**Background**

Vehicle body plants, press shops and foundries move gearboxes, castings and loaded grippers that are too heavy for medium robots. The integrators who build their lines ask for a floor-mounted six-axis handling robot arm, with its controller in a separate cabinet.

**Goals**

- Carry 350 kg, gripper included, with its centre of mass up to 350 mm in front of the tool face and 250 mm off the tool axis.
- Reach at least 2.5 m from the swivel axis to the wrist centre.
- Face any direction, with no blind sector. The wrist bends 110° each way, and its two rotations turn 300° each way.
- Speeds, each axis alone: 85°/s for the three main axes, 100°/s for the first two wrist axes, 160°/s at the tool.
- Repeat a position within ±0.3 mm.
- Let any motor be changed from outside, with the arm propped.

**Constraints**

- Duty: round the clock, up to six lifts a minute. Most work is done with the wrist within 1.7 m of the swivel axis and the tool hanging down. Full stretch lasts a few seconds at a time.
- Mass at most 1,800 kg. The base stands within 1,050 x 800 mm, without mated plugs, on M20 floor bolts.
- Tool face to ISO 9409-1: M12 threads on a 200 mm circle, a 125 H7 pilot and a 12 mm pin hole.
- The cabinet takes 9 kW on average. All its cables end at the base.
- IP54, 0 to 45 °C.
- 150 arms a year.
- The maker has machining, turning, gear cutting, sheet metal, welding, painting and assembly. It buys castings, forgings, extrusions, mouldings, heat treatment, electronics and drive components.

The designer's answer:

**What 350 kg does at full stretch**

A straight arm cannot move outward, so I want the elbow still bent at 2.5 m. I place the shoulder 400 mm forward of the swivel axis. The lower arm is 1,250 mm long, and the forearm 1,080 mm, set 300 mm above the elbow. The reach is 400 + 1,250 + √(300² + 1,080²) = 2,771 mm.

The tool face lies 300 mm beyond the wrist centre, so the load's centre is √(650² + 250²) ≈ 700 mm from it. At full stretch the load asks 350 × 9.81 × (2.37 + 0.70) ≈ 10,500 N m of the shoulder. I estimate the links at 230, 270, 100 and 130 kg from lower arm to wrist. They add (230×0.6 + 270×1.25 + 100×1.85 + 130×2.35) × 9.81 ≈ 9,500 N m. The total is about 20,000 N m. In the usual work, within 1.7 m, it falls to about 10,500 N m.

**Holding the arm up without a balancer**

A counterweight 0.8 m behind the shoulder, balancing the links at 2.5 m reach, would weigh 8,400 / (9.81 × 0.8) ≈ 1,070 kg. That breaks the mass limit. A spring balancer is lighter, but it adds two loaded pivots and occupies the space behind the arm.

The power limit allows plain lifting. Raising arm and load from level to upright takes about 20 kJ. At six lifts a minute and 85% efficiency that is 20 / 0.85 / 10 = 2.4 kW, well inside 9 kW.

So motors carry everything. One drive with a reducer that bears 14,000 N m fails, since even 2.5 m asks about 18,000. I use two, one on each side of the arm. Each has a 45 N m motor and a 249:1 cycloidal reducer of 5,600 N m mean and 14,000 at most. The motors hold 2 × 45 × 249 × 0.85 = 19,050 N m. The reducers give 11,200 mean and 28,000 at most, which covers full stretch briefly. The usual work lies only 6% under the mean, on estimated link weights and without acceleration, so it isn't yet shown that they bear it continuously.

**Getting the arm between two cheeks**

The carriers are screwed to two cheeks of the turret, and the cases turn with the arm. A one-piece turret would not let the arm in with its reducers, so the near cheek is a separate casting, held by nine M16 screws and two dowels. A shim of 0.5 to 1.5 mm takes up the width, so that the cheeks do not strain the reducer bearings.

At the reducers' limit each carrier joint must pass 14,000 / 0.107 = 131 kN. Its 27 M12 screws, at 60 kN each and a friction of 0.15, hold 243 kN.

**Elbow and wrist motors**

A parallel link would keep the elbow motor low, but it adds joints and limits the elbow's swing. I put a 45 N m motor and a 190:1 reducer at the elbow: 45 × 190 × 0.85 = 7,270 N m from the motor, 7,200 mean and 18,000 at most from the reducer. Full stretch asks about 8,200, and the usual work about 6,500.

A kilogram at the wrist costs the shoulder 23 N m; behind the elbow it costs about 10 and helps the elbow. So the three wrist motors sit behind the elbow and drive three shafts, one inside another, through the forearm. Spur and mitre gears carry the motion on.

| Axis | Load | Motor, rated | Reducer, mean |
|---|---|---|---|
| Roll | 2,400 N m plus the hand, about 2,550 | 2,910 | 2,800 |
| Bend | 2,400 plus the hand, about 2,550 | 2,890 | 2,800 |
| Twist | 860 | 1,755 | 1,250 |

All these gears stand before the reducers, which divides their play. The last bend mesh has 0.24 mm at 101 mm radius. Divided by 50, it moves a load 0.7 m away by only 0.03 mm.

With bare faces, the M8 carrier screws at roll and bend would be the tightest joints. At the reducers' limit each joint must pass 7,000 / 0.096 = 73 kN. Bare faces would hold about 83 kN, and a slip at an emergency stop could loosen the screws. So a friction shim 0.1 mm thick lies in each joint. With its coefficient of at least 0.25 the joint holds 83 × 0.25 / 0.15 = 138 kN. The screws must be of class 12.9, which the parts list doesn't name yet, and the faces stay dry.

The inner shaft is a 20 mm bar, about 960 mm between supports. Its critical speed is near 2,650 rpm, and it runs at 1,340.

**Ratios from the speeds**

The shoulder at 95°/s turns its motors at 15.8 × 249 = 3,940 rpm, under their 4,000. Swivel, elbow and the wrist axes, at 105, 95, 110, 110 and 180°/s, bring theirs to about 3,000.

The swivel has a 35 N m motor and 170:1 through a spur pair and a hollow reducer. It gives 12,250 N m at most. Against about 6,800 kg m² at full stretch that is 1.8 rad/s², or one second to full speed.

**A full turn with a real stop**

A fixed stop and a pin on the turret would lose their own width from the turn. Here the pin pushes a block that slides 57 mm each way in a channel of the base. The turret gets ±180°, then a limit switch opens, then the block meets iron. The shoulder has a dog on the arm and two lugs on the far cheek, 2° beyond its range. The turret can bring ½ × 6,800 × 1.83² = 11,400 J to bare iron, so both axes need buffers, whose stroke has to be worked out. Even 50 mm leaves 11,400 / 0.05 = 228 kN on the 50 mm pin, 72 mm below its seat, and bends it with 228,000 × 72 / 12,300 = 1,330 MPa, so pin, block, gib and channel must grow too. The shoulder's buffers may cost some of its swing.

**Castings, plate and bar**

At 150 a year, patterns pay and die-casting tools do not. Hollow links with bearing seats and cable ways would need many welds, so they are sand-cast. Base, turret, cheek, lower arm, elbow housing and the two wrist housings are ductile iron. The lower arm's walls are 14 to 17 mm; stiffness and casting set them.

The forearm is A356 aluminium, because iron would weigh 2.6 times as much far from the shoulder. Its waist is 170 mm outside and 132 inside. About 5,800 N m there gives 5,800,000 / 307,000 = 19 MPa. Sixteen M12 screws hold its flange at 30 kN each, to spare the aluminium; the load pulls on the worst one with about 6 kN.

Gears are 16MnCr5, hobbed, case-hardened and ground. The long shafts are ground 42CrMo4 tube and bar with keys, so they need little turning. Flat covers and brackets are laser-cut S235. Motors, reducers, bearings, seals, mitre pairs, friction shims and connectors are bought.

**Fourteen cables through one tube**

Each motor has a 12 mm power cable and a 6 mm encoder cable. They start at two connectors on a box behind the base and rise through a 68 mm tube on the swivel axis, which they fill to 27%. The eight for the elbow and wrist motors climb inside the lower arm and leave on the elbow's axis, where they twist rather than bend. Base, turret and motor plate have their own earth screws.

**Assembly and service**

Base, swivel reducer and turret come first, then the arm with its reducers, the near cheek, the elbow and the forearm. The wrist is built on the bench and slides on with its two inner shafts. Every motor carries its pinion or input gear out through its own seat. To remove the wrist, the fitter takes off the three wrist motors, the inner shaft's rear bearing and the motor plate, and pulls two lightly pressed wheels.

**Check against the brief**

- Payload: met in torque at the wrist; the tilting moments on the reducers' own bearings are to be confirmed. At full stretch the shoulder motors are 5% over their continuous rating, the elbow motor about 13%, and the reducers are above their mean. It suits the seconds asked, but counts against life.
- Duty: met in power, with 2.4 kW of lifting; the reducers' life has to be worked out from the weighed links and the real cycle, then tested, and larger ones fitted if it is too short.
- Reach: met, 2,771 mm.
- Ranges: met; ±180° swivel, ±125° bend, ±360° roll and twist, as drawn. The stronger swivel stop must still leave the full turn.
- Speeds: the gearing reaches all of them, at 105, 95, 95, 110, 110 and 180°/s. With the full load at full stretch the shoulder and the elbow miss their target: lifting at 85°/s would take 20,000 × 1.48 = 30 kW from shoulder motors rated at 14 kW together, and 8,200 × 1.48 = 12 kW from an elbow motor of 7 kW, so the controller slows these strokes. Will 34 and 42°/s do there (14 × 0.85 / 20 and 7 × 0.85 / 8.2 rad/s)? The buyer must say, or these motors must grow, and their cables and connector with them. In the usual work their rated power gives 65 and 52°/s (14 × 0.85 / 10.5 and 7 × 0.85 / 6.5 rad/s); a test must show whether short strokes reach 85, and if they don't, these motors must grow for this work too. With the load at its full lever, roll and bend would need 2,550 × 1.75 = 4.5 kW each from 3.3 kW motors; whether they can give this for a short stroke has to be checked on their torque curves and tested, or larger ones fitted.
- Repeatability: to be tested.
- Motor change: met. One shoulder brake gives 60 N m where full stretch asks about 80, so the prop is essential.
- Mass: met by estimate, 1,620 kg.
- Base: met, about 922 x 715 mm over covers and sockets.
- Floor bolts: met; eight M20, the worst pulled by about 16 kN at rest. The pull and shear of an emergency stop have to be worked out, for the bolts and the floor.
- Tool face: met; eleven M12 threads, pilot, pin hole and a rim 250 mm across, as the standard has it. A notch in the rim lets the twist axis's zero pin pass.
- Average supply of 9 kW: to be tested.
- Cables ending at the base: met.
- IP54 and 0 to 45 °C: closed motors, O-rings, lip seals and gaskets are provided; to be tested.
- Volume of 150: met by the chosen processes.

There are two weak spots. The elbow and the wrist axes have no mechanical stops, only the controller's limits. The elbow needs a dog and two buffered lugs like the shoulder's, which may cost some of its swing; their places and the buffers' stroke have to be worked out. The bend axis needs stops too, just outside its ±125°, and these have to be designed; roll and twist have no cables of the arm's own to tear, but a gripper's lines rely on the controller's limits. And turning one wrist axis disturbs those beyond it, which the controller corrects.

**An arm that can still overrun**

The model that follows doesn't have the buffers, the stronger swivel stop or the stops of elbow and bend. They hold up its release, and so do the sums still open above and the buyer's answer on the speeds.

design.py (build123d, millimetres) builds the pieces and their assembly, and ends with product, the parts list, where each made piece names the folder of its shop programs. Part 1 of 5:

FILE: design.py
"""Six-axis handling robot for 350 kg, with two shoulder drives and no balancer. The arm points to -x."""
import math
from dataclasses import dataclass, replace
from functools import cache
from typing import NamedTuple

from build123d import *


# ---------------------------------------------------------------- axes
SHOULDER_X, SHOULDER_Z = -400, 730  # J2 from J1, and above the floor
ARM_LENGTH, ARM_LEAN = 1250, 21.5  # J2 to J3; the lower arm leans back
RISE, FOREARM_LENGTH = 300, 1080  # J3 to the forearm's axis, and along it to the wrist centre
HAND_LENGTH = 300  # wrist centre to the tool face
ARM_LEANS, OVERTRAVEL = (-100, 40), 2  # the lower arm's range from upright; its stops stand a little beyond
PAYLOAD = 350

# ---------------------------------------------------------------- shop sizes
STOCK = 3  # on the machined faces of castings
DRAFT = 1.5
LEAD_IN = 0.5  # chamfer on turned edges
SEAT_LEAD_IN = 0.8  # chamfer at the mouth of a bored seat
EDGE_BREAK = 0.4  # chamfer on milled edges and at the mouths of holes, where a hand meets them
SLIP = 0.04  # a shaft that slides in is this much under its bore
RACE_PLAY = 0.01  # and so much where needles run on it
BACKLASH = 0.12  # off each gear's teeth
PITCH = {3: 0.5, 4: 0.7, 5: 0.8, 6: 1, 8: 1.25, 10: 1.5, 12: 1.75, 16: 2}
CLEARANCE = {3: 3.4, 4: 4.5, 5: 5.5, 6: 6.6, 8: 9, 10: 11, 12: 13.5, 16: 17.5}
COUNTERBORE = {6: 11, 8: 15, 10: 18, 12: 20, 16: 26}
HEAD = {3: 5.5, 4: 7, 5: 8.5, 6: 10, 8: 13, 10: 16, 12: 18, 16: 24}  # ISO 4762
SOCKET = {3: 2.5, 4: 3, 5: 4, 6: 5, 8: 6, 10: 8, 12: 10, 16: 14}
FIXTURE_HOLE = 9  # a casting is screwed to the machine's table through these; they stay as drains
IVORY, BLACK = "#e9e3cd paint", "#1d1b20 paint"

X, Y, Z = Vector(1, 0, 0), Vector(0, 1, 0), Vector(0, 0, 1)


def sin(degrees):
    return math.sin(math.radians(degrees))


def cos(degrees):
    return math.cos(math.radians(degrees))


def facing(way, x=0, y=0, z=0, across=None):
    """A place at (x, y, z) whose own z points along way. Its own x is up on an x axis, and +x otherwise."""
    return Plane((x, y, z), x_dir=across or (Z if abs(way.X) == 1 else X), z_dir=way).location


def spigot_for(bore):
    """A spigot's play grows with its size, as in the fit H8/f7."""
    return round(bore - SLIP - bore / 2500, 2)


def interference(d):
    """Of a bearing's ring. It grows with the size, as in the fits m5 and N7."""
    return 0.014 if d < 30 else 0.02 if d < 50 else 0.022


def press_shaft(bore):
    return bore + interference(bore)


def press_seat(d):
    return d - interference(d)


def sliding_seat(d):
    """For an outer ring that stands still under its load and is pushed home by hand, as in the fit G7."""
    return d + interference(d)


def press_bore(d):
    """Of a gear that goes warm onto such a shaft. Together they are twice as tight as ground sizes stray."""
    return d - 0.03


def up(height):
    return Pos(0, 0, height)


# Each link's pieces are drawn in its frame.
FLOOR = Location()
LOWER_ARM = Pos(SHOULDER_X, 0, SHOULDER_Z) * Rot(0, ARM_LEAN, 0)
ELBOW = Pos(SHOULDER_X + ARM_LENGTH * sin(ARM_LEAN), 0, SHOULDER_Z + ARM_LENGTH * cos(ARM_LEAN))
FOREARM = ELBOW * up(RISE)
WRIST = FOREARM * Pos(-FOREARM_LENGTH, 0, 0)
FLIP = Rot(180, 0, 0)


# ---------------------------------------------------------------- features that many pieces use
def rod(d, start, end, place=FLOOR):
    return place * Solid.make_cylinder(d / 2, abs(end - start), Plane.XY.offset(min(start, end)))


def ring(d, bore, start, end, place=FLOOR):
    return revolved([(bore / 2, start), (d / 2, start), (d / 2, end), (bore / 2, end)], place)


def block(xs, ys, zs, radius=0):
    """A box between the given limits, with all edges rounded."""
    box = Solid.make_box(*(abs(b - a) for a, b in (xs, ys, zs)), Plane((min(xs), min(ys), min(zs))))
    return box.fillet(radius, box.edges()) if radius else box


def corners(points):
    """The circles that round a polygon's corners: (x, y) or (x, y, radius), anticlockwise."""
    circles = []
    for before, here, after in zip([points[-1], *points], points, [*points[1:], points[0]]):
        a, p, b = (Vector(*q[:2]) for q in (before, here, after))
        into, out = (p - a).normalized(), (b - p).normalized()
        radius = math.copysign(here[2] if len(here) > 2 else 0, into.cross(out).Z)
        centre = p + Z.cross(into + out) * (radius / (1 + into.dot(out)))
        circles.append((centre.X, centre.Y, radius))
    return circles


def rectangle(xs, ys, radius):
    (x0, x1), (y0, y1) = sorted(xs), sorted(ys)
    return corners([(x0, y0, radius), (x1, y0, radius), (x1, y1, radius), (x0, y1, radius)])


def outline(circles, inset=0):
    """The taut line round circles (x, y, radius), anticlockwise; a negative radius is a hollow."""
    circles = [(Vector(x, y), r - inset) for x, y, r in circles]
    if len(circles) == 1:
        return Wire.make_circle(circles[0][1])
    normals = []
    for (a, ra), (b, rb) in zip(circles, circles[1:] + circles[:1]):
        way = (b - a).normalized()
        lean = (ra - rb) / (b - a).length
        normals.append(way * lean + way.cross(Z) * math.sqrt(1 - lean * lean))
    edges = []
    for k, (centre, r) in enumerate(circles):
        before, after, (next_centre, next_r) = normals[k - 1], normals[k], circles[(k + 1) % len(circles)]
        if r:
            edges.append(Edge.make_tangent_arc(centre + before * r, Z.cross(before), centre + after * r))
        edges.append(Edge.make_line(centre + after * r, next_centre + after * next_r))
    return Wire(edges)


def layered(circles, levels, place=FLOOR):
    """A body of one outline, through levels (height, inset)."""
    return place * Solid.make_loft([up(z) * outline(circles, inset) for z, inset in levels], ruled=True)


def slab(circles, start, end, place=FLOOR, draft=0, edge=0):
    """An outline drawn from start to end, narrowing by its draft, with the far edge rounded."""
    if draft:
        body = layered(circles, [(start, 0), (end, abs(end - start) * math.tan(math.radians(draft)))])
    else:
        body = Solid.extrude(up(start) * Face(outline(circles)), Z * (end - start))
    if edge:
        body = body.fillet(edge, body.faces().sort_by(Axis.Z)[-1 if end > start else 0].edges())
    return place * body


def revolved(profile, place=FLOOR):
    """A round body about z from its half section: (radius, z) or (radius, z, corner radius)."""
    return place * Solid.revolve(Plane.XZ * Face(outline(corners(profile))), 360, Axis.Z)


def blended(rows, count):
    """Rows at even steps of their first number, on curves through the given ones that never overshoot."""
    rates = [[(v - u) / (b[0] - a[0]) for u, v in zip(a, b)] for a, b in zip(rows, rows[1:])]
    slopes = [rates[0], *([2 * p * q / (p + q) if p * q > 0 else 0 for p, q in zip(a, b)] for a, b in zip(rates, rates[1:])), rates[-1]]
    result = []
    for step in range(count):
        at = rows[0][0] + (rows[-1][0] - rows[0][0]) * step / (count - 1)
        k = max(i for i in range(len(rows) - 1) if rows[i][0] <= at)
        h = rows[k + 1][0] - rows[k][0]
        t = (at - rows[k][0]) / h
        result.append([(1 + 2 * t) * (1 - t) ** 2 * a + t * (1 - t) ** 2 * h * p + t * t * (3 - 2 * t) * b + t * t * (t - 1) * h * q
                       for a, b, p, q in zip(rows[k], rows[k + 1], slopes[k], slopes[k + 1])])
    return result


def circle(radius, angles):
    return tuple((radius * cos(a), radius * sin(a)) for a in angles)


def sector(radii, angles, radius=4):
    """A four-sided lug between two radii and two angles, with rounded corners."""
    return corners([(*point, radius) for point in circle(radii[1], angles) + circle(radii[0], angles[::-1])])


def grown(circles, width):
    return [(x, y, r + width) for x, y, r in circles]


def evenly(count, first=0):
    return [first + 360 * k / count for k in range(count)]


def grouped(middles, count, step):
    return [middle + step * (k - (count - 1) / 2) for middle in middles for k in range(count)]


def grid(xs, ys):
    return tuple((x, y) for x in xs for y in ys)


def spread(place, spots):
    return [place * Pos(x, y) for x, y in spots]


class Holes(NamedTuple):
    """Holes of one size. Each place is a mouth, with z pointing out of the work. kind: drill, close (drilled, even in sheet), flat, tap or ream."""
    places: list
    d: float
    depth: float
    kind: str = "drill"
    pitch: float = 0
    countersink: float = 0  # its depth, where a mouth stays open to the hand


def countersunk(place, d, depth):
    return revolved([(0, -depth - 1), (d / 2 - 1, -depth - 1), (d / 2 + depth, 0), (0, 0)], place)


def drill(holes):
    add([rod(h.d, 0, -h.depth, place) for h in holes for place in h.places], mode=Mode.SUBTRACT)
    if any(h.countersink for h in holes):
        add([countersunk(place, h.d, h.countersink) for h in holes if h.countersink for place in h.places], mode=Mode.SUBTRACT)


def break_mouths(holes):
    add([countersunk(place, h.d, EDGE_BREAK) for h in holes for place in h.places], mode=Mode.SUBTRACT)


def open_threads(places, d, depth):
    """Tapped holes that are left free for the user's fittings."""
    return Holes(places, d, depth, "tap", PITCH[d], EDGE_BREAK)


def from_behind(groups):
    """The same through holes, seen from their other end."""
    return [h._replace(places=[place * up(-h.depth) * FLIP for place in h.places]) for h in groups]


class Rim(NamedTuple):
    """The edge round a machined face, which is broken. The face lies on its place's z = 0; lug: a second outline, which stands out from the first."""
    place: Location
    circles: list
    lug: list = []

    def outlines(self):
        return [circles for circles in (self.circles, self.lug) if circles]

    def cut(self):
        depth = 2 * EDGE_BREAK
        around = Part() + [slab(grown(circles, 2 * depth), -depth, EDGE_BREAK, self.place) for circles in self.outlines()]
        return around - [layered(circles, [(-depth, -EDGE_BREAK), (EDGE_BREAK, depth)], self.place) for circles in self.outlines()]


class Seat(NamedTuple):
    """A round machined seat on a casting: a face (depth 0), or a bore with its floor. The casting is open inside hole."""
    place: Location
    d: float
    depth: float = 0
    hole: float = 0

    def cut(self):
        r, inner, top = self.d / 2, self.hole / 2, 2 * STOCK + 1
        if not self.depth:
            return ring(self.d, self.hole, 0, top, self.place)
        mouth = [(r, -SEAT_LEAD_IN), (r + SEAT_LEAD_IN, 0)]
        return revolved([(inner, -self.depth), (r, -self.depth), *mouth, (r + SEAT_LEAD_IN, top), (inner, top)], self.place)

    def cored(self):
        return rod(self.d - 2 * STOCK, STOCK - self.depth, STOCK + 1, self.place)


class Flat(NamedTuple):
    """A machined face on a casting, within limits along its place's x and y."""
    place: Location
    xs: tuple
    ys: tuple

    def cut(self):
        return self.place * block(self.xs, self.ys, (0, 2 * STOCK + 1))


def machine(seats):
    for seat in seats:
        add(seat.cut(), mode=Mode.SUBTRACT)


@dataclass(frozen=True)
class Screws:
    """Screws of one size. seat: the face under their heads; grip: what they clamp; sink: the counterbore above the seat."""
    seat: Location
    spots: tuple
    d: int
    length: int
    grip: float
    sink: float = 0
    finish: str = "blackened steel"
    standard: str = "ISO4762"
    sealed: bool = False  # its hole opens into grease

    @property
    def name(self):
        look = {IVORY: "Painted", "zinc steel": "Zinc"}.get(self.finish, "Black")
        locked = self.sealed or self.grip < self.d  # a short screw stretches too little to stay tight
        return f"{look} {'cap' if self.standard == 'ISO4762' else 'button'} screw M{self.d}x{self.length}{', thread lock' * locked}"

    def places(self, frame=FLOOR, height=0):
        return spread(frame.inverse() * self.seat * up(height), self.spots)

    def copies(self):
        screw = (make_cap_screw if self.standard == "ISO4762" else make_button_screw)(self.d, self.length)
        return [place * screw for place in self.places()]

    def clear(self, frame=FLOOR):
        """The holes in the clamped piece, in that piece's frame."""
        holes = [Holes(self.places(frame, self.sink), CLEARANCE[self.d], self.sink + self.grip + self.d / 4)]
        return holes + [Holes(self.places(frame, self.sink), COUNTERBORE[self.d], self.sink, "flat")] if self.sink else holes

    def tapped(self, frame=FLOOR, depth=None):
        """The holes that they screw into, with room for the tap's lead."""
        depth = depth or math.ceil(self.length - self.grip + 5 * PITCH[self.d] + 1)
        return [Holes(self.places(frame, -self.grip), self.d, depth, "tap", PITCH[self.d])]


def female_threads(groups):
    """Tapped holes, listed for a bought part."""
    return [{"male": False, "d": h.d, "pitch": h.pitch, "from": list(place.position), "to": list((place * up(-h.depth)).position)} for h in groups for place in h.places]


@dataclass(frozen=True)
class Dowels:
    """ISO 2338 pins, half pressed into the piece under the face, half slipped into the piece on it."""
    face: Location
    spots: tuple
    d: int
    length: int

    def copies(self):
        return [place * make_dowel(self.d, self.length) for place in spread(self.face * up(-self.length / 2), self.spots)]

    def under(self, frame=FLOOR):
        return [Holes(spread(frame.inverse() * self.face, self.spots), self.d, self.length / 2 + 4, "ream")]

    def over(self, frame=FLOOR):
        return [Holes(spread(frame.inverse() * self.face * FLIP, [(x, -y) for x, y in self.spots]), self.d + 0.03, self.length / 2 + 4, "ream")]


class Round(NamedTuple):
    """A turned shape along z. outside and bore: steps (diameter, the z at which the step ends), from start."""
    start: float
    outside: list
    bore: list = []
    circlips: list = []  # (shaft diameter, z of the circlip's lower face)
    keys: list = []  # (shaft diameter, z of the key's middle, its length)
    mouth: float = LEAD_IN  # the bore's chamfers

    def edge(self, steps, way):
        """One side of the half section, from start to end, with its outer corners chamfered."""
        points, z, lead = [], self.start, LEAD_IN if way > 0 else self.mouth
        for k, (d, end) in enumerate(steps):
            r = d / 2
            opens = d and (k == 0 or way * (d - steps[k - 1][0]) > 2 * LEAD_IN)
            closes = d and (k == len(steps) - 1 or way * (d - steps[k + 1][0]) > 2 * LEAD_IN)
            points += [(r - way * lead, z), (r, z + lead)] if opens else [(r, z)]
            points += [(r, end - lead), (r - way * lead, end)] if closes else [(r, end)]
            z = end
        return points

    def section(self):
        return self.edge(self.outside, 1) + self.edge(self.bore or [(0, self.outside[-1][1])], -1)[::-1]


KEY_WIDTH, KEY_SUNK, KEY_HUB = 6, 3.5, 2.8  # DIN 6885 A 6 x 6
SHORT_KEY, LONG_KEY = 14, 20  # a long one where no tight fit helps it
CIRCLIPS = {20: (19, 1.2, 1.3), 35: (33, 1.5, 1.6)}  # DIN 471: groove, ring thickness, groove width
CIRCLIP_LUGS = {20: (4, 2.6, 2, 4, 3.6), 35: (5.6, 3.9, 2.5, 5, 5)}  # lug height, width of the back, plier hole, lug width, gap
BORE_CIRCLIPS = {42: (44.5, 1.75, 1.85), 62: (65, 2, 2.15)}  # DIN 472: groove, ring thickness, groove width
BORE_CIRCLIP_LUGS = {42: (5.9, 4.1, 2.5, 7.1), 62: (7.3, 5.5, 2.5, 8.1)}  # lug height, width of the back, plier hole, gap
CLIP_PLAY = 0.05


def circlip_groove(d, z):
    groove, thickness, width = CIRCLIPS[d]
    return ring(d + 2, groove, z - (width - thickness) / 2, z + (width + thickness) / 2)


class Groove(NamedTuple):
    """For a circlip in a bore of diameter d. place: the circlip's lower face."""
    place: Location
    d: float

    def cut(self):
        groove, thickness, width = BORE_CIRCLIPS[self.d]
        return ring(groove, self.d - 2, (thickness - width) / 2, (thickness + width) / 2, self.place)


def short_keys(d, *middles):
    return [(d, z, SHORT_KEY) for z in middles]


def key_place(d, z, sunk=KEY_SUNK):
    return facing(X, d / 2 - sunk, 0, z)


def key_shape(width, length, height, place=FLOOR):
    return slab([((length - width) / 2 * way, 0, width / 2) for way in (-1, 1)], 0, height, place)


def turned(shape, holes=()):
    with BuildPart() as part:
        with BuildSketch(Plane.XZ):
            Polygon(*shape.section(), align=None)
        revolve(axis=Axis.Z)
        for d, z in shape.circlips:
            add(circlip_groove(d, z), mode=Mode.SUBTRACT)
        for d, z, length in shape.keys:
            add(key_shape(KEY_WIDTH, length, KEY_WIDTH, key_place(d, z)), mode=Mode.SUBTRACT)
        if holes:
            drill(holes)
    return part.part


def tooth_flank(module, teeth, virtual=None):
    """Root, middle and tip of an involute flank, as (height over the pitch circle, half the tooth's angle)."""
    virtual = virtual or teeth
    r = module * virtual / 2
    involute = lambda angle: math.tan(angle) - angle
    half = lambda h: (math.pi / 2 - BACKLASH / module) / virtual + involute(math.radians(20)) - involute(math.acos(min(1, r * cos(20) / (r + h))))
    return [(h, math.degrees(half(h)) * virtual / teeth) for h in (-1.25 * module, -0.1 * module, module)]


def toothed(flank, teeth):
    """The closed edge of a wheel. flank: three (radius, z, half angle) from root to tip."""
    edges, step = [], 360 / teeth
    for k in range(teeth):
        rising, falling, following = ([Vector(r * cos(turn + way * half), r * sin(turn + way * half), z) for r, z, half in flank]
                                      for turn, way in ((k * step, -1), (k * step, 1), ((k + 1) * step, -1)))
        edges += [Edge.make_three_point_arc(*rising), Edge.make_line(rising[2], falling[2]),
                  Edge.make_three_point_arc(*falling[::-1]), Edge.make_line(falling[0], following[0])]
    return Wire(edges)


class Gear(NamedTuple):
    """A spur gear along z from 0: its teeth from 0 to face, then a hub to length. recess: a seat in the toothed end."""
    module: float
    teeth: int
    face: float
    hub: float
    length: float
    bore: float
    keyway: tuple = (KEY_WIDTH, KEY_HUB)
    recess: tuple = ()

    def blank(self):
        return Round(0, [(self.module * (self.teeth + 2), self.face), (self.hub, self.length)], [*([self.recess] if self.recess else []), (self.bore, self.length)])


def centres(a, b):
    return a.module * (a.teeth + b.teeth) / 2


def spur_gear(gear):
    r = gear.module * gear.teeth / 2
    rim = toothed([(r + h, 0, half) for h, half in tooth_flank(gear.module, gear.teeth)], gear.teeth)
    width, depth = gear.keyway
    blank = gear.blank()
    with BuildPart() as part:
        extrude(Face(rim), gear.face, dir=Z)
        add(revolved([(0, gear.face), *blank.edge(blank.outside, 1)[4:], (0, gear.length)]))
        add(revolved([(0, 0), *blank.edge(blank.bore, -1), (0, gear.length)]), mode=Mode.SUBTRACT)
        add(block((0, gear.bore / 2 + depth), (-width / 2, width / 2), (0, gear.length)), mode=Mode.SUBTRACT)
    return part.part


class Bracket(NamedTuple):
    """Sheet bent once: the foot lies on z = 0 along +x, the leg stands on x = 0. The bend's inner radius is one thickness."""
    foot: float
    leg: float
    width: float
    thickness: float = 3


def bent(shape, holes):
    foot, leg, width, t = shape
    with BuildPart() as part:
        add(slab(corners([(0, 0, 2 * t), (foot, 0), (foot, t), (t, t, t), (t, leg), (0, leg)]), -width / 2, width / 2, facing(-Y)))
        drill(holes)
    return part.part


class Shell(NamedTuple):
    """Sheet rolled about z, from one angle to another."""
    radius: float
    thickness: float
    width: float
    start: float
    end: float


def rolled(shape, holes):
    with BuildPart() as part:
        with BuildSketch(Plane.XZ.rotated((0, 0, shape.start))):
            with Locations((shape.radius, 0)):
                Rectangle(shape.thickness, shape.width, align=Align.MIN)
        revolve(axis=Axis.Z, revolution_arc=shape.end - shape.start)
        chamfer(part.edges(), EDGE_BREAK)
        drill(holes)
    return part.part


def radially(radius, angle, z=0):
    """A place on a cylinder about z, looking outward, with its own x along z."""
    return Rot(0, 0, angle) * facing(X, radius, 0, z)


# ---------------------------------------------------------------- standard parts
@cache
def make_cap_screw(d, length):
    r, head = d / 2, HEAD[d] / 2
    with BuildPart() as screw:
        add(revolved([(0, -length), (r - d / 20, -length), (r, d / 20 - length), (r, 0), (head, 0), (head, 0.9 * d), (head - d / 10, d), (0, d)]))
        with BuildSketch(Plane.XY.offset(d)):
            RegularPolygon(SOCKET[d] / 2, 6, major_radius=False)
        extrude(amount=-0.55 * d, mode=Mode.SUBTRACT)
    return screw.part


@cache
def make_button_screw(d, length):
    r, head, height = d / 2, 0.875 * d, 0.55 * d
    with BuildPart() as screw:
        add(revolved([(0, -length), (r, -length), (r, 0), (head, 0), (head, 0.15 * height), (0.8 * head, 0.65 * height), (0.45 * head, height), (0, height)]))
        with BuildSketch(Plane.XY.offset(height)):
            RegularPolygon(d / 3, 6, major_radius=False)
        extrude(amount=-0.6 * height, mode=Mode.SUBTRACT)
    return screw.part


@cache
def make_dowel(d, length):
    r, lead = d / 2, d / 10
    return revolved([(0, 0), (r - lead, 0), (r, lead), (r, length - lead), (r - lead, length), (0, length)])


@cache
def make_key(length, width=KEY_WIDTH, height=KEY_WIDTH):
    return key_shape(width, length, height)


@cache
def make_circlip(d):
    groove, thickness, _ = CIRCLIPS[d]
    lug, back, hole, wide, gap = CIRCLIP_LUGS[d]
    inner, across = groove / 2, (gap + wide) / 2
    with BuildPart() as clip:
        with BuildSketch() as flat:
            with Locations((0, 0.2 * back)):
                Circle(inner + 0.8 * back)
            with Locations((-across, -0.6 * inner), (across, -0.6 * inner)):
                Rectangle(wide, inner + lug, align=(Align.CENTER, Align.MAX))
            Circle(inner + lug, mode=Mode.INTERSECT)
            Circle(inner, mode=Mode.SUBTRACT)
            Rectangle(gap, inner + 2 * lug, align=(Align.CENTER, Align.MAX), mode=Mode.SUBTRACT)
            fillet(flat.vertices(), 0.15 * back)
            with Locations(*grid((-across, across), (-math.sqrt((inner + lug - hole) ** 2 - across**2),))):
                Circle(hole / 2, mode=Mode.SUBTRACT)
        extrude(amount=thickness)
    return clip.part


@cache
def make_bore_circlip(d):
    groove, thickness, _ = BORE_CIRCLIPS[d]
    lug, back, hole, gap = BORE_CIRCLIP_LUGS[d]
    outer, across = groove / 2, gap / 2 + hole
    reach = outer - lug + hole
    with BuildPart() as clip:
        with BuildSketch() as flat:
            Circle(outer + back)
            with Locations((0, -0.2 * back)):
                Circle(outer - 0.8 * back, mode=Mode.SUBTRACT)
            with Locations(Rot(0, 0, math.degrees(math.asin(across / reach))) * Pos(-gap / 4, -outer)):
                Rectangle(2 * hole + gap / 2, 2 * lug)
            mirror(about=Plane.YZ)
            Circle(outer, mode=Mode.INTERSECT)
            Rectangle(gap, groove, align=(Align.CENTER, Align.MAX), mode=Mode.SUBTRACT)
            fillet(flat.vertices(), 0.2 * back)
            with Locations(*grid((-across, across), (-math.sqrt(reach**2 - across**2),))):
                Circle(hole / 2, mode=Mode.SUBTRACT)
        extrude(amount=thickness)
    return clip.part


class Bearing(NamedTuple):
    bore: float
    d: float
    width: float
    sealed: bool = False

    CORNER = 0.6

    def balls(self, play=0):
        return up(self.width / 2) * Solid.make_torus((self.bore + self.d) / 4, 0.14 * (self.d - self.bore) + play)

    @cache
    def inner(self):
        """The inner ring, drawn with the balls' track."""
        r, land = self.bore / 2, self.bore / 2 + 0.16 * (self.d - self.bore)
        return revolved([(r, 0, self.CORNER), (land, 0), (land, self.width), (r, self.width, self.CORNER)]) + self.balls()

    @cache
    def outer(self):
        r, land = self.d / 2, self.d / 2 - 0.16 * (self.d - self.bore)
        seals = [ring(2 * land + 1, self.bore + self.d - 2 * land + 0.1, z, z + 0.8) for z in (0.3, self.width - 1.1) if self.sealed]
        return revolved([(land, 0), (r, 0, self.CORNER), (r, self.width, self.CORNER), (land, self.width)]) + seals - self.balls(0.04)


B6004, B6204, B6907, B6007, B6010, B6820 = (Bearing(*s) for s in [(20, 42, 12), (20, 47, 14), (35, 55, 10), (35, 62, 14), (50, 80, 16, True), (100, 125, 13)])
NEEDLE = Bearing(20, 26, 12)  # HK2012


@cache
def make_needle_cup():
    return ring(NEEDLE.d, NEEDLE.bore + 0.8, 0, NEEDLE.width) - rod(NEEDLE.d - 2, 1, NEEDLE.width - 1)


@cache
def make_needle_cage():
    with BuildPart() as cage:
        add(ring(NEEDLE.bore + 3, NEEDLE.bore + 1.2, 1.1, NEEDLE.width - 1.1))
        with PolarLocations(NEEDLE.bore / 2 + 1, 18):
            add(rod(1.96, 1.7, NEEDLE.width - 1.7))
    return cage.part


@cache
def make_shaft_seal(bore, d, width):
    r, outer = bore / 2, d / 2
    return revolved([(r + 1, 0), (outer, 0), (outer, width), (outer - 2, width), (outer - 2, 2), (r + 3, 2), (r + 3, width - 1), (r + 1, width - 1), (r, width - 2.5)])


PORT_THREAD, PORT_DEPTH = 10, 6  # M10 x 1, for grease nipples and drain plugs


def grease_ports(places, depth):
    return [Holes(places, PORT_THREAD, depth, "tap", 1)]


def port_fitting(across_flats, height):
    with BuildPart() as fitting:
        with BuildSketch():
            RegularPolygon(across_flats / 2, 6, major_radius=False)
        extrude(amount=height)
        add(rod(PORT_THREAD, 0, -PORT_DEPTH))
    return fitting.part


@cache
def make_grease_nipple():
    return port_fitting(11, 3) + revolved([(0, 3), (4, 3), (2.3, 6), (3.25, 8), (2, 10.5), (0, 10.5)])


FLUSH_PLUG_LENGTH = 8  # DIN 906 M10 x 1


@cache
def make_flush_plug():
    with BuildPart() as plug:
        add(rod(PORT_THREAD, 0, -FLUSH_PLUG_LENGTH))
        chamfer(plug.edges().filter_by(GeomType.CIRCLE), 0.6)
        with BuildSketch():
            RegularPolygon(5 / 2, 6, major_radius=False)
        extrude(amount=-FLUSH_PLUG_LENGTH / 2, mode=Mode.SUBTRACT)
    return plug.part


O_RING_GROOVES = {2.65: (3.6, 2), 3: (4, 2.5), 3.55: (4.8, 2.7)}  # by the cord: width and depth, which squeeze it by 17 to 25%


class ORing(NamedTuple):
    """It lies in a groove in a face at z = 0, or in one round a spigot."""
    bore: float
    cord: float

    @property
    def name(self):
        return f"O-ring {self.bore:g}x{self.cord:g}"

    @cache
    def shape(self):
        return Solid.make_torus((self.bore + self.cord) / 2, self.cord / 2)

    def in_face(self, place):
        return place * up(self.cord / 2 - O_RING_GROOVES[self.cord][1])

    def face_groove(self, place=FLOOR):
        width, depth = O_RING_GROOVES[self.cord]
        return ring(self.bore + self.cord + width, self.bore + self.cord - width, -depth, 0, place)

    def spigot_groove(self, z):
        width, _ = O_RING_GROOVES[self.cord]
        return ring(self.bore + 4 * self.cord, self.bore, z - width / 2, z + width / 2)


def spigot_o_ring(seat, cord=3):
    return ORing(seat - 2 * O_RING_GROOVES[cord][1], cord)


CLINCH_HOLE = 8.7  # for a self-clinching nut M6


@cache
def make_clinch_nut():
    return revolved([(3, -0.9), (CLINCH_HOLE / 2, -0.9), (CLINCH_HOLE / 2, 0), (5.5, 0), (5.5, 4), (3, 4)])


EARTH_LUG_THICKNESS, EARTH_LUG_BARREL = 1, facing(X, 13, 0, 2.8)
LOCK_WASHER = 0.7  # thickness of a serrated washer, DIN 6798 A 6.4, pressed flat


@cache
def make_earth_lug():
    with BuildPart() as lug:
        add([rod(12, 0, EARTH_LUG_THICKNESS), block((0, 12.8), (-2.4, 2.4), (0, EARTH_LUG_THICKNESS)), ring(5.6, 3.6, -0.8, 5.4, EARTH_LUG_BARREL)])
        add(rod(6.4, 0, EARTH_LUG_THICKNESS), mode=Mode.SUBTRACT)
    return lug.part


@cache
def make_lock_washer():
    with BuildPart() as washer:
        add(ring(11, 6.4, 0, LOCK_WASHER))
        with PolarLocations(5.5, 12):
            add(block((-1.1, 1), (-0.2, 0.2), (0, LOCK_WASHER)), mode=Mode.SUBTRACT)
    return washer.part


class Clip(NamedTuple):
    """A rubber-lined P-clip on z = 0. Its screw stands at the origin; the cables run along y."""
    d: float

    WIDTH, BAND, LINER = 15, 1, 1.8

    @property
    def centre(self):
        return facing(Y, -self.d / 2 - 9, 0, self.d / 2 + self.LINER + self.BAND)

    @cache
    def shape(self):
        half = self.WIDTH / 2
        with BuildPart() as clip:
            add([rod(2 * self.centre.position.Z, -half, half, self.centre), block((self.centre.position.X, half), (-half, half), (0, 2 * self.BAND))])
            add([rod(self.d, -half, half, self.centre), rod(CLEARANCE[6], 0, 2 * self.BAND)], mode=Mode.SUBTRACT)
        return clip.part


HARNESS_CLIP, LARGE_CLIP, SMALL_CLIP = Clip(58), Clip(45), Clip(20)  # for all fourteen motor cables, for the eight of the upper arm, and for one motor's two


@cache
def make_standoff(length):
    with BuildPart() as standoff:
        with BuildSketch():
            RegularPolygon(5.5 / 2, 6, major_radius=False)
            Circle(3 / 2, mode=Mode.SUBTRACT)
        extrude(amount=length)
    return standoff.part


@cache
def make_gland_nut():
    with BuildPart() as nut:
        with BuildSketch():
            RegularPolygon(18 / 2, 6, major_radius=False)
            Circle(12 / 2, mode=Mode.SUBTRACT)
        extrude(amount=6)
    return nut.part


@cache
def make_gland():
    with BuildPart() as gland:
        with BuildSketch():
            RegularPolygon(15 / 2, 6, major_radius=False)
        extrude(amount=3.5)
        add(revolved([(0, -8), (6, -8), (6, 5.5), (8.4, 5.5), (8.4, 17), (6, 22), (0, 22)]))
        add(rod(6.5, -8, 22), mode=Mode.SUBTRACT)
    return gland.part


@cache
def make_drain_plug():
    return port_fitting(10, 9) + rod(14, 0, 3)


class Mitre(NamedTuple):
    """A lapped mitre gear along z, its cone's apex at the origin. bore: steps from its front to its back."""
    module: float
    teeth: int
    face: float
    front: float
    hub: float
    bore: tuple
    turn: float = 0  # of the teeth from the keyway, in pitches

    @property
    def back(self):
        return self.bore[-1][1]


# Mitre gears are bought as lapped pairs, for want of a bevel generator
@cache
def make_mitre(gear):
    r = gear.module * gear.teeth / 2
    flank = [(r + h * cos(45), r - h * sin(45), half) for h, half in tooth_flank(gear.module, gear.teeth, gear.teeth / cos(45))]
    toe = 1 - gear.face * sin(45) / r
    (root_r, root_z, _), (tip_r, tip_z, _) = flank[0], flank[-1]
    flat = lambda z: toothed([(radius * z / height, z, half) for radius, height, half in flank], gear.teeth)
    hub = gear.hub / 2
    blank = [(0, gear.front), (root_r * toe - 2, gear.front), (root_r * toe - 0.3, root_z * toe + 0.3), (tip_r * toe + 1, tip_z * toe - 1), (tip_r + 1, tip_z - 1),
             (root_r - 1, root_z + 1), (hub, root_z + 1), (hub, gear.back), (0, gear.back)]
    seat = Round(gear.front, [], list(gear.bore))
    with BuildPart() as part:
        add(Rot(0, 0, gear.turn * 360 / gear.teeth) * Solid.make_loft([flat(r / 2), flat(gear.back + 1)], ruled=True))
        add(revolved(blank), mode=Mode.INTERSECT)
        add(revolved([(0, gear.front - 1), (gear.bore[0][0] / 2 + LEAD_IN, gear.front - 1), *seat.edge(seat.bore, -1)[1:], (0, gear.back)]), mode=Mode.SUBTRACT)
        keyed_from = gear.bore[-2][1] if len(gear.bore) > 1 else gear.front - 1
        add(block((0, gear.bore[-1][0] / 2 + KEY_HUB), (-KEY_WIDTH / 2, KEY_WIDTH / 2), (keyed_from, gear.back)), mode=Mode.SUBTRACT)
    return part.part


# ---------------------------------------------------------------- servo motors, bought whole
@dataclass(frozen=True)
class Motor:
    """An AC servo with brake and absolute encoder. Its flange lies on z = 0, the shaft points to +z, the plugs to +x."""
    name: str
    rated: float  # N m
    peak: float
    square: float
    body: float  # the square frame's length
    tail: tuple  # brake cover and encoder cap: (diameter, z at which it ends)
    rotor: tuple  # diameter, stack length
    spigot: float
    bolt_circle: float
    screw: int
    shaft: tuple  # diameter, length
    key: tuple  # width, depth of the hub's keyway
    end_screw: int
    plug: float  # diameter of the power plug
    o_ring: ORing  # in its flange
    plug_way: int = 1  # its cable leaves toward the flange, or away from it

    FLANGE, SHOULDER, SPIGOT_HEIGHT, JOURNAL, JOURNAL_WIDTH = 17, 8, 3.5, 40, 15

    @property
    def spots(self):
        return circle(self.bolt_circle / 2, evenly(4, 45))

    @property
    def stack(self):
        return -24 - self.rotor[1], -24

    @property
    def brake_z(self):
        rear = self.stack[0] - 8 - self.JOURNAL_WIDTH
        return rear - 22, rear - 2

    def bearing_places(self):
        return [up(-self.JOURNAL_WIDTH - 1), up(self.stack[0] - 8 - self.JOURNAL_WIDTH)]

    @property
    def plug_z(self):
        return 0.8 * self.plug - self.body

    def power_outlet(self):
        return facing(Z * self.plug_way, self.square / 2 + 2.3 * self.plug, 0, self.plug_z + 2 * self.plug * self.plug_way)

    def encoder_outlet(self):
        d, end = self.tail[1]
        return facing(X, d / 2 + 42, 0, end + 14)

    def end_thread(self):
        return [{"male": False, "d": self.end_screw, "pitch": PITCH[self.end_screw], "from": [0, 0, self.shaft[1]], "to": [0, 0, self.shaft[1] - 2.4 * self.end_screw]}]

    @cache
    def housing(self):
        half, notch = self.square / 2, self.spots[0][0] - HEAD[self.screw] / 2 - 4
        side = [(half, -notch, 3), (half, notch, 3), (notch, notch, 10)]
        frame = corners([(x * cos(turn) - y * sin(turn), x * sin(turn) + y * cos(turn), r) for turn in evenly(4) for x, y, r in side])
        (tail_d, tail_end), box = self.tail[0], 0.75 * self.plug
        with BuildPart() as housing:
            add(slab(rectangle((-half, half), (-half, half), 14), -self.FLANGE, 0))
            add(slab(frame, -self.FLANGE, -self.body, edge=2))
            with PolarLocations(0, 4):  # cooling ribs beside each face's name panel
                add([block((half - 3, half), (way * (notch - k), way * (notch - k - 4)), (-self.FLANGE - 6, 24 - self.body)) for way in (-1, 1) for k in (7, 16)], mode=Mode.SUBTRACT)
            add([rod(spigot_for(self.spigot), 0, self.SPIGOT_HEIGHT), rod(tail_d, -self.body, tail_end)])
            add(block((half - 5, half + box), (-box, box), (self.plug_z - box, self.plug_z + box), 3))
            add([rod(self.square - 14, self.stack[0] - 6, self.stack[1] + 6), rod(self.JOURNAL + 28, self.brake_z[1], -1),
                 rod(tail_d - 12, *self.brake_z), rod(self.JOURNAL + 1, tail_end, self.SPIGOT_HEIGHT), self.o_ring.face_groove()], mode=Mode.SUBTRACT)
            drill([Holes(spread(FLOOR, self.spots), CLEARANCE[self.screw], self.FLANGE)])
        return housing.part

    @cache
    def stator(self):
        return ring(self.square - 14, self.rotor[0] + 1.6, *self.stack) + ring(self.square - 30, self.rotor[0] + 8, self.stack[0] - 5, self.stack[1] + 5)

    @cache
    def rotor_shaft(self):
        (d, length), (width, depth), (low, high) = self.shaft, self.key, self.stack
        with BuildPart() as rotor:
            add([rod(self.JOURNAL, self.brake_z[0] + 2, self.SHOULDER), rod(self.rotor[0], low, high), rod(self.JOURNAL + 8, low - 7.9, -self.JOURNAL_WIDTH - 1.1)])
            add([rod(d - SLIP, 0, length), rod(12, self.tail[1][1] + 12, low)])
            add(key_shape(width, length - self.SHOULDER - 6, depth + 3.7, key_place(d, (length + self.SHOULDER) / 2, 4)))
            add(rod(self.end_screw, length, length - 2.4 * self.end_screw), mode=Mode.SUBTRACT)
        return rotor.part

    @cache
    def bearing(self):
        return ring(self.JOURNAL + 27.95, self.JOURNAL + 0.05, 0.05, self.JOURNAL_WIDTH - 0.05)

    @cache
    def brake(self):
        return ring(self.tail[0][0] - 12, self.JOURNAL + 0.4, *self.brake_z)

    @cache
    def encoder(self):
        (_, start), (d, end) = self.tail
        with BuildPart() as cap:
            add(revolved([(0, end), (d / 2 - 2, end, 5), (d / 2, start), (0, start)]))
            add(ring(d - 12, 12.4, end + 18, start), mode=Mode.SUBTRACT)
            add(ring(d - 12, 13, end + 4, end + 15), mode=Mode.SUBTRACT)
            add(rod(14, end + 4, start), mode=Mode.SUBTRACT)
            add(block((d / 2 - 12, d / 2 + 8), (-13, 13), (end + 2, end + 26), 2))
        return cap.part

    @cache
    def power_plug(self):
        d, outlet = self.plug, self.power_outlet()
        x, bend = outlet.position.X, 0.7 * d
        socket = facing(X, self.square / 2 + 0.75 * d, 0, self.plug_z)
        with BuildPart() as plug:
            add([rod(0.9 * d, 0, 1.55 * d - bend, socket), rod(1.1 * d, 0.2 * d, 0.7 * d, socket)])
            add(Solid.revolve(facing(X, x - bend, 0, self.plug_z) * Face(Wire.make_circle(0.45 * d)), 90, Axis((x - bend, 0, self.plug_z + bend * self.plug_way), -Y * self.plug_way)))
            add([rod(0.9 * d, bend - 2 * d, -0.5 * d, outlet), rod(1.05 * d, -1.1 * d, -0.7 * d, outlet), rod(0.6 * d, -0.5 * d, 0, outlet)])
        return plug.part

    @cache
    def encoder_plug(self):
        return rod(20, -34, -12, self.encoder_outlet()) + rod(12, -12, 0, self.encoder_outlet())


# The 174 frames are shut and have no fan: their rated torque asks 15.4 kPa of the air gap
MAIN_MOTOR = Motor("AC servo motor 7 kW 200 V, 45 N m at 1500 rpm, to 4000 rpm, 174 square, with shaft seal, 24 V brake 60 N m, absolute encoder and thermal protector", 45, 125, 174, 200,
                   ((118, -210), (96, -248)), (116, 138), 114.3, 200, 12, (35, 70), (10, 3.3), 16, 38, ORing(118, 2.65))
SWIVEL_MOTOR = replace(MAIN_MOTOR, name="AC servo motor 5.5 kW 200 V, 35 N m at 1500 rpm, to 3000 rpm, 174 square, with shaft seal, 24 V brake 55 N m, absolute encoder and thermal protector",
                       rated=35, peak=100, body=185, tail=((118, -195), (96, -240)), rotor=(116, 108))
WRIST_MOTOR = Motor("AC servo motor 3.3 kW 200 V, 21 N m at 1500 rpm, to 3000 rpm, 142 square, with shaft seal, 24 V brake 30 N m, absolute encoder and thermal protector", 21, 60, 142, 127,
                    ((112, -172), (76, -206)), (86, 84), 130, 165, 10, (28, 42), (8, 3.3), 12, 28, ORing(132, 2.65), -1)


# ---------------------------------------------------------------- cycloidal reducers, bought whole
@dataclass(frozen=True, eq=False)
class Reducer:
    """Its output face lies on z = 0, the case below it. The input gear turns three cranks, which swing two lobed discs in the case's ring of pins."""
    kind: str
    ratio: float
    torque: float  # N m: the mean over its life
    carrier: float  # diameters
    case: float
    flange: float
    case_front: float  # depths under the output face
    flange_top: float
    flange_bottom: float
    length: float
    pinion: float  # diameter of the input gear at the cranks
    o_ring: ORing  # in the output face, inside the screws
    case_screws: Screws
    output_screws: Screws
    input: Round
    keyways: tuple = ()  # in the input gear's bore: (width, from the axis to its floor, start, end)
    key_seats: tuple = ()  # on its outside: (width, length, place)
    journalled: bool = True  # the input gear runs in the carrier, and not on a motor's shaft
    front_seated: bool = False  # the spigot in front of the flange goes into the casting
    ports: tuple = ()  # angles of grease ports in the flange's rim

    LOBES, ECCENTRIC, END_PLATE, LIP = 29, 1.2, 1.5, 1.1
    OVERLOAD = 2.5  # what it bears standing, starting and stopping, as a multiple of its mean torque

    @property
    def name(self):
        return f"{self.kind}, {self.ratio}:1, {self.torque} N m mean, {self.OVERLOAD * self.torque:g} N m at most"

    @property
    def case_o_ring_z(self):
        return 4.5 - self.flange_top if self.front_seated else -4.5 - self.flange_bottom

    def port_places(self):
        return [radially(self.flange / 2, angle, -(self.flange_top + self.flange_bottom) / 2) for angle in self.ports]

    def port_holes(self):
        return grease_ports(self.port_places(), (self.flange - self.bore) / 2 + 4)

    @property
    def bore(self):
        return (self.carrier + self.case) / 2 + 2

    def level(self, share):
        return -round(share * self.length)

    @property
    def crank_gear(self):
        return round((self.bore - self.pinion) / 2 - 5)

    def crank_places(self, turn=0):
        return spread(FLOOR, circle((self.pinion + self.crank_gear) / 2 + 1, evenly(3, turn)))

    def bearing_places(self):
        return [up(self.level(0.36)), up(self.level(0.82))]

    def disc_places(self):
        return [up(self.level(0.51)), up(self.level(0.67))]

    @property
    def bearing_width(self):
        return -self.level(0.11)

    @cache
    def case_ring(self):
        r, flange, front, back = spigot_for(self.case) / 2, self.flange / 2, -self.case_front, self.level(0.86) if self.journalled else -self.length
        back = min(back, -self.flange_bottom - 8)
        with BuildPart() as case:
            add(revolved([(self.bore / 2, back), (r - 1, back), (r, back + 1), (r, -self.flange_bottom), (flange, -self.flange_bottom, 1), (flange, -self.flange_top, 1),
                          (r, -self.flange_top), (r, front - 1), (r - 1, front), (self.bore / 2, front)]))
            with PolarLocations(self.bore / 2, self.LOBES + 1):  # the ring of pins
                add(rod(self.bore / 36, self.level(0.82) + self.bearing_width, self.level(0.36)))
            if not self.journalled:  # an end plate, with ways for the grease
                add(rod(self.bore + 2, back, back - self.END_PLATE))
                add([rod(self.bore / 4, back, back - self.END_PLATE, place) for place in spread(FLOOR, circle(self.bore / 3, evenly(6)))], mode=Mode.SUBTRACT)
            add(spigot_o_ring(self.case).spigot_groove(self.case_o_ring_z), mode=Mode.SUBTRACT)
            drill([*(holes._replace(d=holes.d + 0.5) for holes in self.case_screws.clear()), *self.port_holes()])
        return case.part

    @cache
    def output(self):
        d, front, rear = spigot_for(self.carrier), self.level(0.36), self.level(0.68)
        with BuildPart() as carrier:
            add(revolved([(0, front), (d / 2, front), (d / 2, -1), (d / 2 - 1, 0), (0, 0)]))
            add([rod(d, self.level(0.84), rear), *(rod(d / 5, rear, front, place) for place in self.crank_places(60))])
            add([place * self.main_bearing(0.05) for place in self.bearing_places()], mode=Mode.SUBTRACT)
            add([rod(self.carrier / 9 + 0.1, -self.length, front + 1, place) for place in self.crank_places()], mode=Mode.SUBTRACT)
            add([rod(self.hollow, -self.length, 0), self.o_ring.face_groove()], mode=Mode.SUBTRACT)
            if self.journalled:
                add(self.input_collar(0.08), mode=Mode.SUBTRACT)
            drill(self.output_screws.tapped())
        return carrier.part

    @property
    def hollow(self):
        return self.pinion + (0.1 if self.journalled else 16)

    def input_collar(self, play=0):
        return ring(self.pinion + 8 + play, self.pinion - 2, self.level(0.8) - play, self.level(0.72) + play)

    @cache
    def main_bearing(self, play=0):
        """An angular-contact ball bearing, whose inner race is part of the carrier."""
        return ring(self.bore, self.carrier - 4 - 2 * play, -play, self.bearing_width + play)

    @cache
    def disc(self):
        tip = self.bore / 2 - self.bore / 72 - self.ECCENTRIC - 0.3
        wave = circle(tip - self.ECCENTRIC, evenly(2 * self.LOBES))
        crests = [circle(tip - 2 * self.ECCENTRIC * (k % 2), [a])[0] for k, a in enumerate(evenly(2 * self.LOBES, 90 / self.LOBES))]
        rim = Wire([Edge.make_three_point_arc(a, crest, b) for a, crest, b in zip(wave, crests, wave[1:] + wave[:1])])
        with BuildPart() as disc:
            extrude(Face(rim), -self.level(0.14), dir=Z)
            holes = [(self.hollow + 6, [FLOOR]), (self.carrier / 5 + 5, self.crank_places(60)), (self.carrier / 9, self.crank_places())]
            add([rod(d, 0, self.length, place) for d, places in holes for place in places], mode=Mode.SUBTRACT)
        return disc.part

    @cache
    def crank(self):
        with BuildPart() as crank:
            add([rod(self.carrier / 9, -self.length + 1, self.level(0.36) + 0.9), rod(self.crank_gear, self.level(0.97), self.level(0.87))])
        return crank.part

    @cache
    def seal(self):
        """Drawn free: its lip is spread by the carrier."""
        return ring(self.bore, self.carrier - 2 * self.LIP, -self.case_front - 6, -self.case_front)

    @cache
    def input_gear(self):
        with BuildPart() as gear:
            add(turned(self.input))
            if self.journalled:
                add(self.input_collar())
            for width, floor, start, end in self.keyways:
                add(block((0, floor), (-width / 2, width / 2), (start, end)), mode=Mode.SUBTRACT)
            for width, length, place in self.key_seats:
                add(key_shape(width, length, width, place), mode=Mode.SUBTRACT)
        return gear.part


ADAPTER_THICKNESS = 18  # between a casting and a main motor
ADAPTER_SEAL, CUP_SEAL = (50, 72, 8), (70, 90, 10)  # on the input gears of the shoulder and elbow reducers, and on that of the roll reducer
CARRIER_O_RING = ORing(150, 3.55)
END_SCREW_SEAT = 6  # the web that a motor's end screw clamps


def motor_input(length, pinion, wall):
    """The input gear that is keyed and screwed to a main motor's shaft, through a wall and its adapter."""
    flange = wall + ADAPTER_THICKNESS
    shoulder, tip = flange - Motor.SHOULDER, flange - MAIN_MOTOR.shaft[1] - 2
    gear = Round(1 - length, [(pinion, tip - 30), (ADAPTER_SEAL[0], shoulder)], [(26, tip - END_SCREW_SEAT), (17, tip), (MAIN_MOTOR.shaft[0], shoulder)])
    return dict(input=gear, keyways=((MAIN_MOTOR.key[0], MAIN_MOTOR.shaft[0] / 2 + MAIN_MOTOR.key[1], tip, shoulder),), journalled=False)


CHEEK_WALL, ELBOW_WALL, TURRET_FLOOR, WRIST_FLANGE, SWING_FLANGE, TOOL_WEB = 32, 43, 28, 22, 20, 25
SWIVEL_REDUCER = Reducer("hollow cycloidal reducer, size 500C", 58, 4900, 380, 410, 478, 8, 49, 77, 135, 100, ORing(315, 3.55),
                         Screws(up(-49), circle(219, evenly(16, 180 / 16)), 16, 55, 28, finish=IVORY),
                         Screws(up(TURRET_FLOOR), circle(176, grouped([180], 21, 14)), 16, 55, TURRET_FLOOR, 2),
                         Round(-133, [(100, 12), (108, 70), (press_shaft(100), 123)], [(84, 123)]), key_seats=((10, 32, key_place(100, 90, 5)),))
SHOULDER_REDUCER = Reducer("cycloidal reducer, size 500", 249, 5600, 242, 270, 316, 10, 70, 115, 138, 38, CARRIER_O_RING,
                           Screws(up(-70), circle(146, evenly(24, 7.5)), 12, 65, 45),
                           Screws(up(CHEEK_WALL - 13), circle(107, grouped(evenly(3, 30), 9, 12)), 12, 40, CHEEK_WALL - 13, 13, IVORY), **motor_input(138, 38, CHEEK_WALL))
ELBOW_REDUCER = Reducer("cycloidal reducer, size 700", 190, 7200, 288, 316, 364, 10, 80, 140, 170, 38, CARRIER_O_RING,
                        Screws(up(-80), circle(170, evenly(30)), 12, 80, 60, finish=IVORY),
                        Screws(up(ELBOW_WALL - 1), circle(133, grouped([50, 130, 230, 310], 5, 12)), 12, 65, ELBOW_WALL - 1, 1, IVORY), **motor_input(170, 38, ELBOW_WALL))
ROLL_REDUCER = Reducer("hollow cycloidal reducer, size 280C", 90, 2800, 208, 238, 282, 22, 53, 99, 125, 50, CARRIER_O_RING,
                       Screws(up(-53), circle(130, evenly(18)), 10, 65, 46, finish=IVORY),
                       Screws(up(WRIST_FLANGE), circle(96, grouped([270 - 71.5, 270 + 71.5], 10, 13)), 8, 40, WRIST_FLANGE, finish=IVORY),
                       Round(-155, [(CUP_SEAL[0], -125), (50, -46)], [(50, -131), (38, -46)]), ((KEY_WIDTH, 25 + KEY_HUB, -155, -131),), ports=(30, 170))
BEND_REDUCER = Reducer("hollow cycloidal reducer, size 280C flat", 50, 2800, 208, 232, 264, 13, 48, 68, 94, 40, CARRIER_O_RING,
                       Screws(up(-68) * FLIP, circle(124, evenly(20, 9)), 8, 35, 20),
                       Screws(up(SWING_FLANGE), circle(96, grouped([0], 19, 13)), 8, 35, SWING_FLANGE, finish=IVORY),
                       Round(-120, [(press_shaft(35), -98), (40, -35)], [(26, -35)], [(35, -117.55)], short_keys(35, -107)), front_seated=True)
TWIST_REDUCER = Reducer("cycloidal reducer, size 125", 39, 1250, 156, 184, 228, 6, 30, 56, 84, 26, ORing(40, 3.55),
                        Screws(up(-30), circle(101, evenly(16)), 8, 40, 26, finish=IVORY),
                        Screws(up(TOOL_WEB - 11), circle(52, grouped(evenly(3), 3, 22)) + circle(34, grouped(evenly(3), 2, 34)), 10, 30, TOOL_WEB - 11, 11),
                        Round(-146, [(press_shaft(20), -128), (26, -32)], keys=short_keys(20, -137)))


def mounted(screws, place, **changes):
    return replace(screws, seat=place * screws.seat, **changes)


# ---------------------------------------------------------------- where the reducers and motors sit
NECK_TOP = 215
SWIVEL_AT = up(NECK_TOP + SWIVEL_REDUCER.flange_bottom)
NEAR_SEAT, FAR_SEAT = -172, 119  # y of the lower arm's two reducer seats
SHIM = 1  # on the near seat; the fitter picks it from 0.5 to 1.5, so that the cheeks don't strain the reducers' bearings
SHOULDERS_AT = [facing(Y * way, SHOULDER_X, seat + way * SHOULDER_REDUCER.flange_bottom, SHOULDER_Z, X) for way, seat in ((-1, NEAR_SEAT - SHIM), (1, FAR_SEAT))]
HEAD_SEAT = 120
ELBOW_AT = ELBOW * facing(-Y, y=HEAD_SEAT - ELBOW_REDUCER.flange_bottom)
ROLL_FACE, BEND_FACE, TWIST_FACE = 257, 84, 268  # the wrist reducers' output faces, from the wrist centre
ROLL_AT, BEND_AT, TWIST_AT = WRIST * facing(-X, ROLL_FACE), WRIST * facing(-Y, y=BEND_FACE), WRIST * facing(-X, -TWIST_FACE)
RELIEF = 34  # under the inner ring of a 6004 in a blind seat
PILOT = 4  # depth of the bores that centre on a reducer's carrier
FRICTION_SHIM = 0.1  # on the carriers of the roll and bend reducers, whose bores are deeper by as much

CENTRE_GEAR = Gear(3, 97, 28, 115, 40, press_bore(100), (10, 3.3))
SWIVEL_PINION = Gear(3, 33, 32, 54, 127, SWIVEL_MOTOR.shaft[0], SWIVEL_MOTOR.key)
SWIVEL_MOTOR_X, SWIVEL_MOTOR_Z = centres(CENTRE_GEAR, SWIVEL_PINION), 495
ROLL_WHEEL = Gear(2.5, 85, 24, 64, 36, press_bore(B6010.bore), recess=(press_seat(B6007.d), B6007.width))
ROLL_PINION = Gear(2.5, 47, 24, 46, 90, WRIST_MOTOR.shaft[0], WRIST_MOTOR.key)

BEND_WHEEL, TWIST_WHEEL = Gear(2.5, 66, 20, 44, 24, 35), Gear(2.5, 66, 20, 28, 28, 20)  # only lightly pressed, on long keys: they are pulled to take the wrist off
TWIST_PINION = Gear(2.5, 30, 20, 44, 36, WRIST_MOTOR.shaft[0], WRIST_MOTOR.key)
BEND_PINION = TWIST_PINION._replace(length=62, recess=(38, 5))  # its end plate is sunk, to pass the roll wheel
TOP_MOTOR, SIDE_MOTOR = centres(ROLL_WHEEL, ROLL_PINION), centres(BEND_WHEEL, BEND_PINION)
BEND_AXIS_GEAR = Gear(2.5, 81, 16, 44, 18, press_bore(35))
BEND_CROSS_GEAR = BEND_AXIS_GEAR._replace(teeth=55, hub=46, length=28)  # its hub reaches through a circlip to the bearing
TWIST_CROSS_GEAR, TWIST_AXIS_GEAR = (Gear(2.5, gear.teeth, 16, 28, 18, press_bore(20)) for gear in (BEND_CROSS_GEAR, BEND_AXIS_GEAR))
SWING_WHEEL, SWING_PINION = (Gear(2.5, teeth, 16, 28, 18, press_bore(20)) for teeth in (45, 35))
CROSS_X, STUB_X = centres(BEND_CROSS_GEAR, BEND_AXIS_GEAR), -centres(SWING_WHEEL, SWING_PINION)
SMALL_MITRE = Mitre(2.5, 22, 11, 22, 32, ((press_bore(20), 40),))
LARGE_MITRE = Mitre(3, 32, 14, 42, 46, ((press_seat(NEEDLE.d), 54), (press_bore(35), 72)), 0.25)

MOTOR_PLATE_X, MOTOR_PLATE_THICKNESS = 134, 20
MOTOR_FACE = MOTOR_PLATE_X + MOTOR_PLATE_THICKNESS
ADAPTERS_AT = [place * up(wall) for place, wall in ((SHOULDERS_AT[0], CHEEK_WALL), (SHOULDERS_AT[1], CHEEK_WALL), (ELBOW_AT, ELBOW_WALL))]
MAIN_MOTORS_AT = [facing(-Plane(place).z_dir, *(place * up(ADAPTER_THICKNESS)).position, -Z) for place in ADAPTERS_AT]
SWIVEL_MOTOR_AT = facing(-Z, SWIVEL_MOTOR_X, 0, SWIVEL_MOTOR_Z, -X)
WRIST_MOTORS_AT = [FOREARM * facing(-X, MOTOR_FACE, y, z, plugs) for y, z, plugs in ((0, TOP_MOTOR, Y), (-SIDE_MOTOR, 0, Y), (SIDE_MOTOR, 0, Y))]

SWIVEL_CASE_SCREWS, SWIVEL_OUTPUT_SCREWS = (mounted(s, SWIVEL_AT) for s in (SWIVEL_REDUCER.case_screws, SWIVEL_REDUCER.output_screws))
SHOULDER_CASE_SCREWS = [mounted(SHOULDER_REDUCER.case_screws, place, grip=SHOULDER_REDUCER.case_screws.grip + shim) for place, shim in zip(SHOULDERS_AT, (SHIM, 0))]
SHOULDER_OUTPUT_SCREWS = [mounted(SHOULDER_REDUCER.output_screws, place) for place in SHOULDERS_AT]
ELBOW_CASE_SCREWS, ELBOW_OUTPUT_SCREWS = (mounted(s, ELBOW_AT) for s in (ELBOW_REDUCER.case_screws, ELBOW_REDUCER.output_screws))
ROLL_CASE_SCREWS, ROLL_OUTPUT_SCREWS = (mounted(s, ROLL_AT) for s in (ROLL_REDUCER.case_screws, ROLL_REDUCER.output_screws))
BEND_CASE_SCREWS, BEND_OUTPUT_SCREWS = (mounted(s, BEND_AT) for s in (BEND_REDUCER.case_screws, BEND_REDUCER.output_screws))
TWIST_CASE_SCREWS, TWIST_OUTPUT_SCREWS = (mounted(s, TWIST_AT) for s in (TWIST_REDUCER.case_screws, TWIST_REDUCER.output_screws))


def motor_screws(motor, place, length, sealed=False):
    return Screws(place * up(-motor.FLANGE) * FLIP, motor.spots, motor.screw, length, motor.FLANGE, finish="zinc steel", sealed=sealed)


SWIVEL_MOTOR_SCREWS = motor_screws(SWIVEL_MOTOR, SWIVEL_MOTOR_AT, 30)
MAIN_MOTOR_SCREWS = [motor_screws(MAIN_MOTOR, place, 30) for place in MAIN_MOTORS_AT]
WRIST_MOTOR_SCREWS = [motor_screws(WRIST_MOTOR, place, 35, sealed=True) for place in WRIST_MOTORS_AT]
ADAPTER_SPIGOT = 100
ADAPTER_SCREWS = [Screws(place * up(ADAPTER_THICKNESS - 9), circle(75, evenly(4)), 8, 25, ADAPTER_THICKNESS - 9, 9) for place in ADAPTERS_AT]


def cover_screws(place, spots, thickness=2, finish="zinc steel"):
    return Screws(place * up(thickness), spots, 6, 10 + 2 * math.ceil(thickness / 4), thickness, finish=finish, standard="ISO7380")


def clip_screw(place, grip=2 * Clip.BAND):
    return Screws(place * up(grip), ((0, 0),), 6, 10, grip, finish="zinc steel", standard="ISO7380")


def earth_screw(place):
    """Clamps a serrated washer and a lug, under which the fitter scrapes the paint off"""
    return clip_screw(place, EARTH_LUG_THICKNESS + LOCK_WASHER)


HARNESS_BRACKET = Bracket(40, 36, 40)  # holds a clip over a hole from which the harness comes
CLIP_ON_BRACKET = facing(-X, 0, -11, 24, Y)


def harness_bracket_at(mouth, clip):
    centre = (CLIP_ON_BRACKET * clip.centre).position
    return mouth * Pos(-centre.X, -centre.Y)


def harness_bracket_screws(place):
    return cover_screws(place, grid((27,), (-10, 10)), HARNESS_BRACKET.thickness)


def zero_plate_screws(place):
    return Screws(place * up(2), grid((-11, 11), (0,)), 4, 10, 2, finish="zinc steel", standard="ISO7380")


# ---------------------------------------------------------------- base
BASE_RADIUS, BASE_SIDE, BASE_FRONT, SOLE, FLANGE_TOP, PAD_TOP = 400, 348, -335, 8, 27, 36
NECK = [(304, SOLE), (303, FLANGE_TOP + 3), (272, FLANGE_TOP + 6, 22), (255, 110, 300), (245, NECK_TOP + STOCK)]
WING = [(-158, -150, 10), (-180, -282, 24), (-95, -318, 30), (-64, -346, 8), (90, -346, 8), (160, -250, 20), (160, -150, 10)]
WING_TUB = [(-140, -150, 10), (-162, -273, 16), (-86, -305, 16), (-57, -333, 10), (84, -333, 10), (146, -245, 14), (146, -150, 10)]
WING_TOPS, WING_FLOOR = (148, 204), 104
POCKET_X, POCKET_Y, POCKET_Z = (-62, 88), 352, 47  # the covered pocket in each wing: its length, its face and its middle
BOX_X, BOX_Y, BOX_TOP, BOX_Z, DUCT_Y, DUCT_TOP = (370, 508), 250, 162, 84, 150, 176  # connector box, and the duct that leads to it
DECK = (115, 135)
ANCHORS = circle(356, [a + turn for a in (-47, -30, 30, 47) for turn in (0, 180)])  # for M20 floor bolts
ANCHOR_SEAT = 2  # the depth of their spot faces
TUBE_D, TUBE_BORE = 80, 68
SIDES = (-1, 1)

POCKET_COVERS_AT = [facing(Y * way, sum(POCKET_X) / 2, way * POCKET_Y, POCKET_Z + 3) for way in SIDES]
BOX_COVERS_AT = [facing(Y * way, sum(BOX_X) / 2 + 4, way * BOX_Y, BOX_Z) for way in SIDES]
PANEL_AT = facing(X, BOX_X[1], 0, BOX_Z, Y)
LID_AT = Pos(385, 0, DUCT_TOP)
POCKET_COVER_SPOTS, BOX_COVER_SPOTS = grid((-64, 64), (-31, 31)) + ((0, 33), (0, -33)), grid((-48, 48), (-46, 46))
PANEL_SPOTS, LID_SPOTS = grid((-150, 0, 150), (-50, 50)), grid((-95, 0, 95), (-122, 122))
POCKET_COVER_SCREWS = [cover_screws(place, POCKET_COVER_SPOTS, finish="blackened steel") for place in POCKET_COVERS_AT]
BOX_COVER_SCREWS = [cover_screws(place, BOX_COVER_SPOTS) for place in BOX_COVERS_AT]
PANEL_THICKNESS, LID_THICKNESS = 4, 3
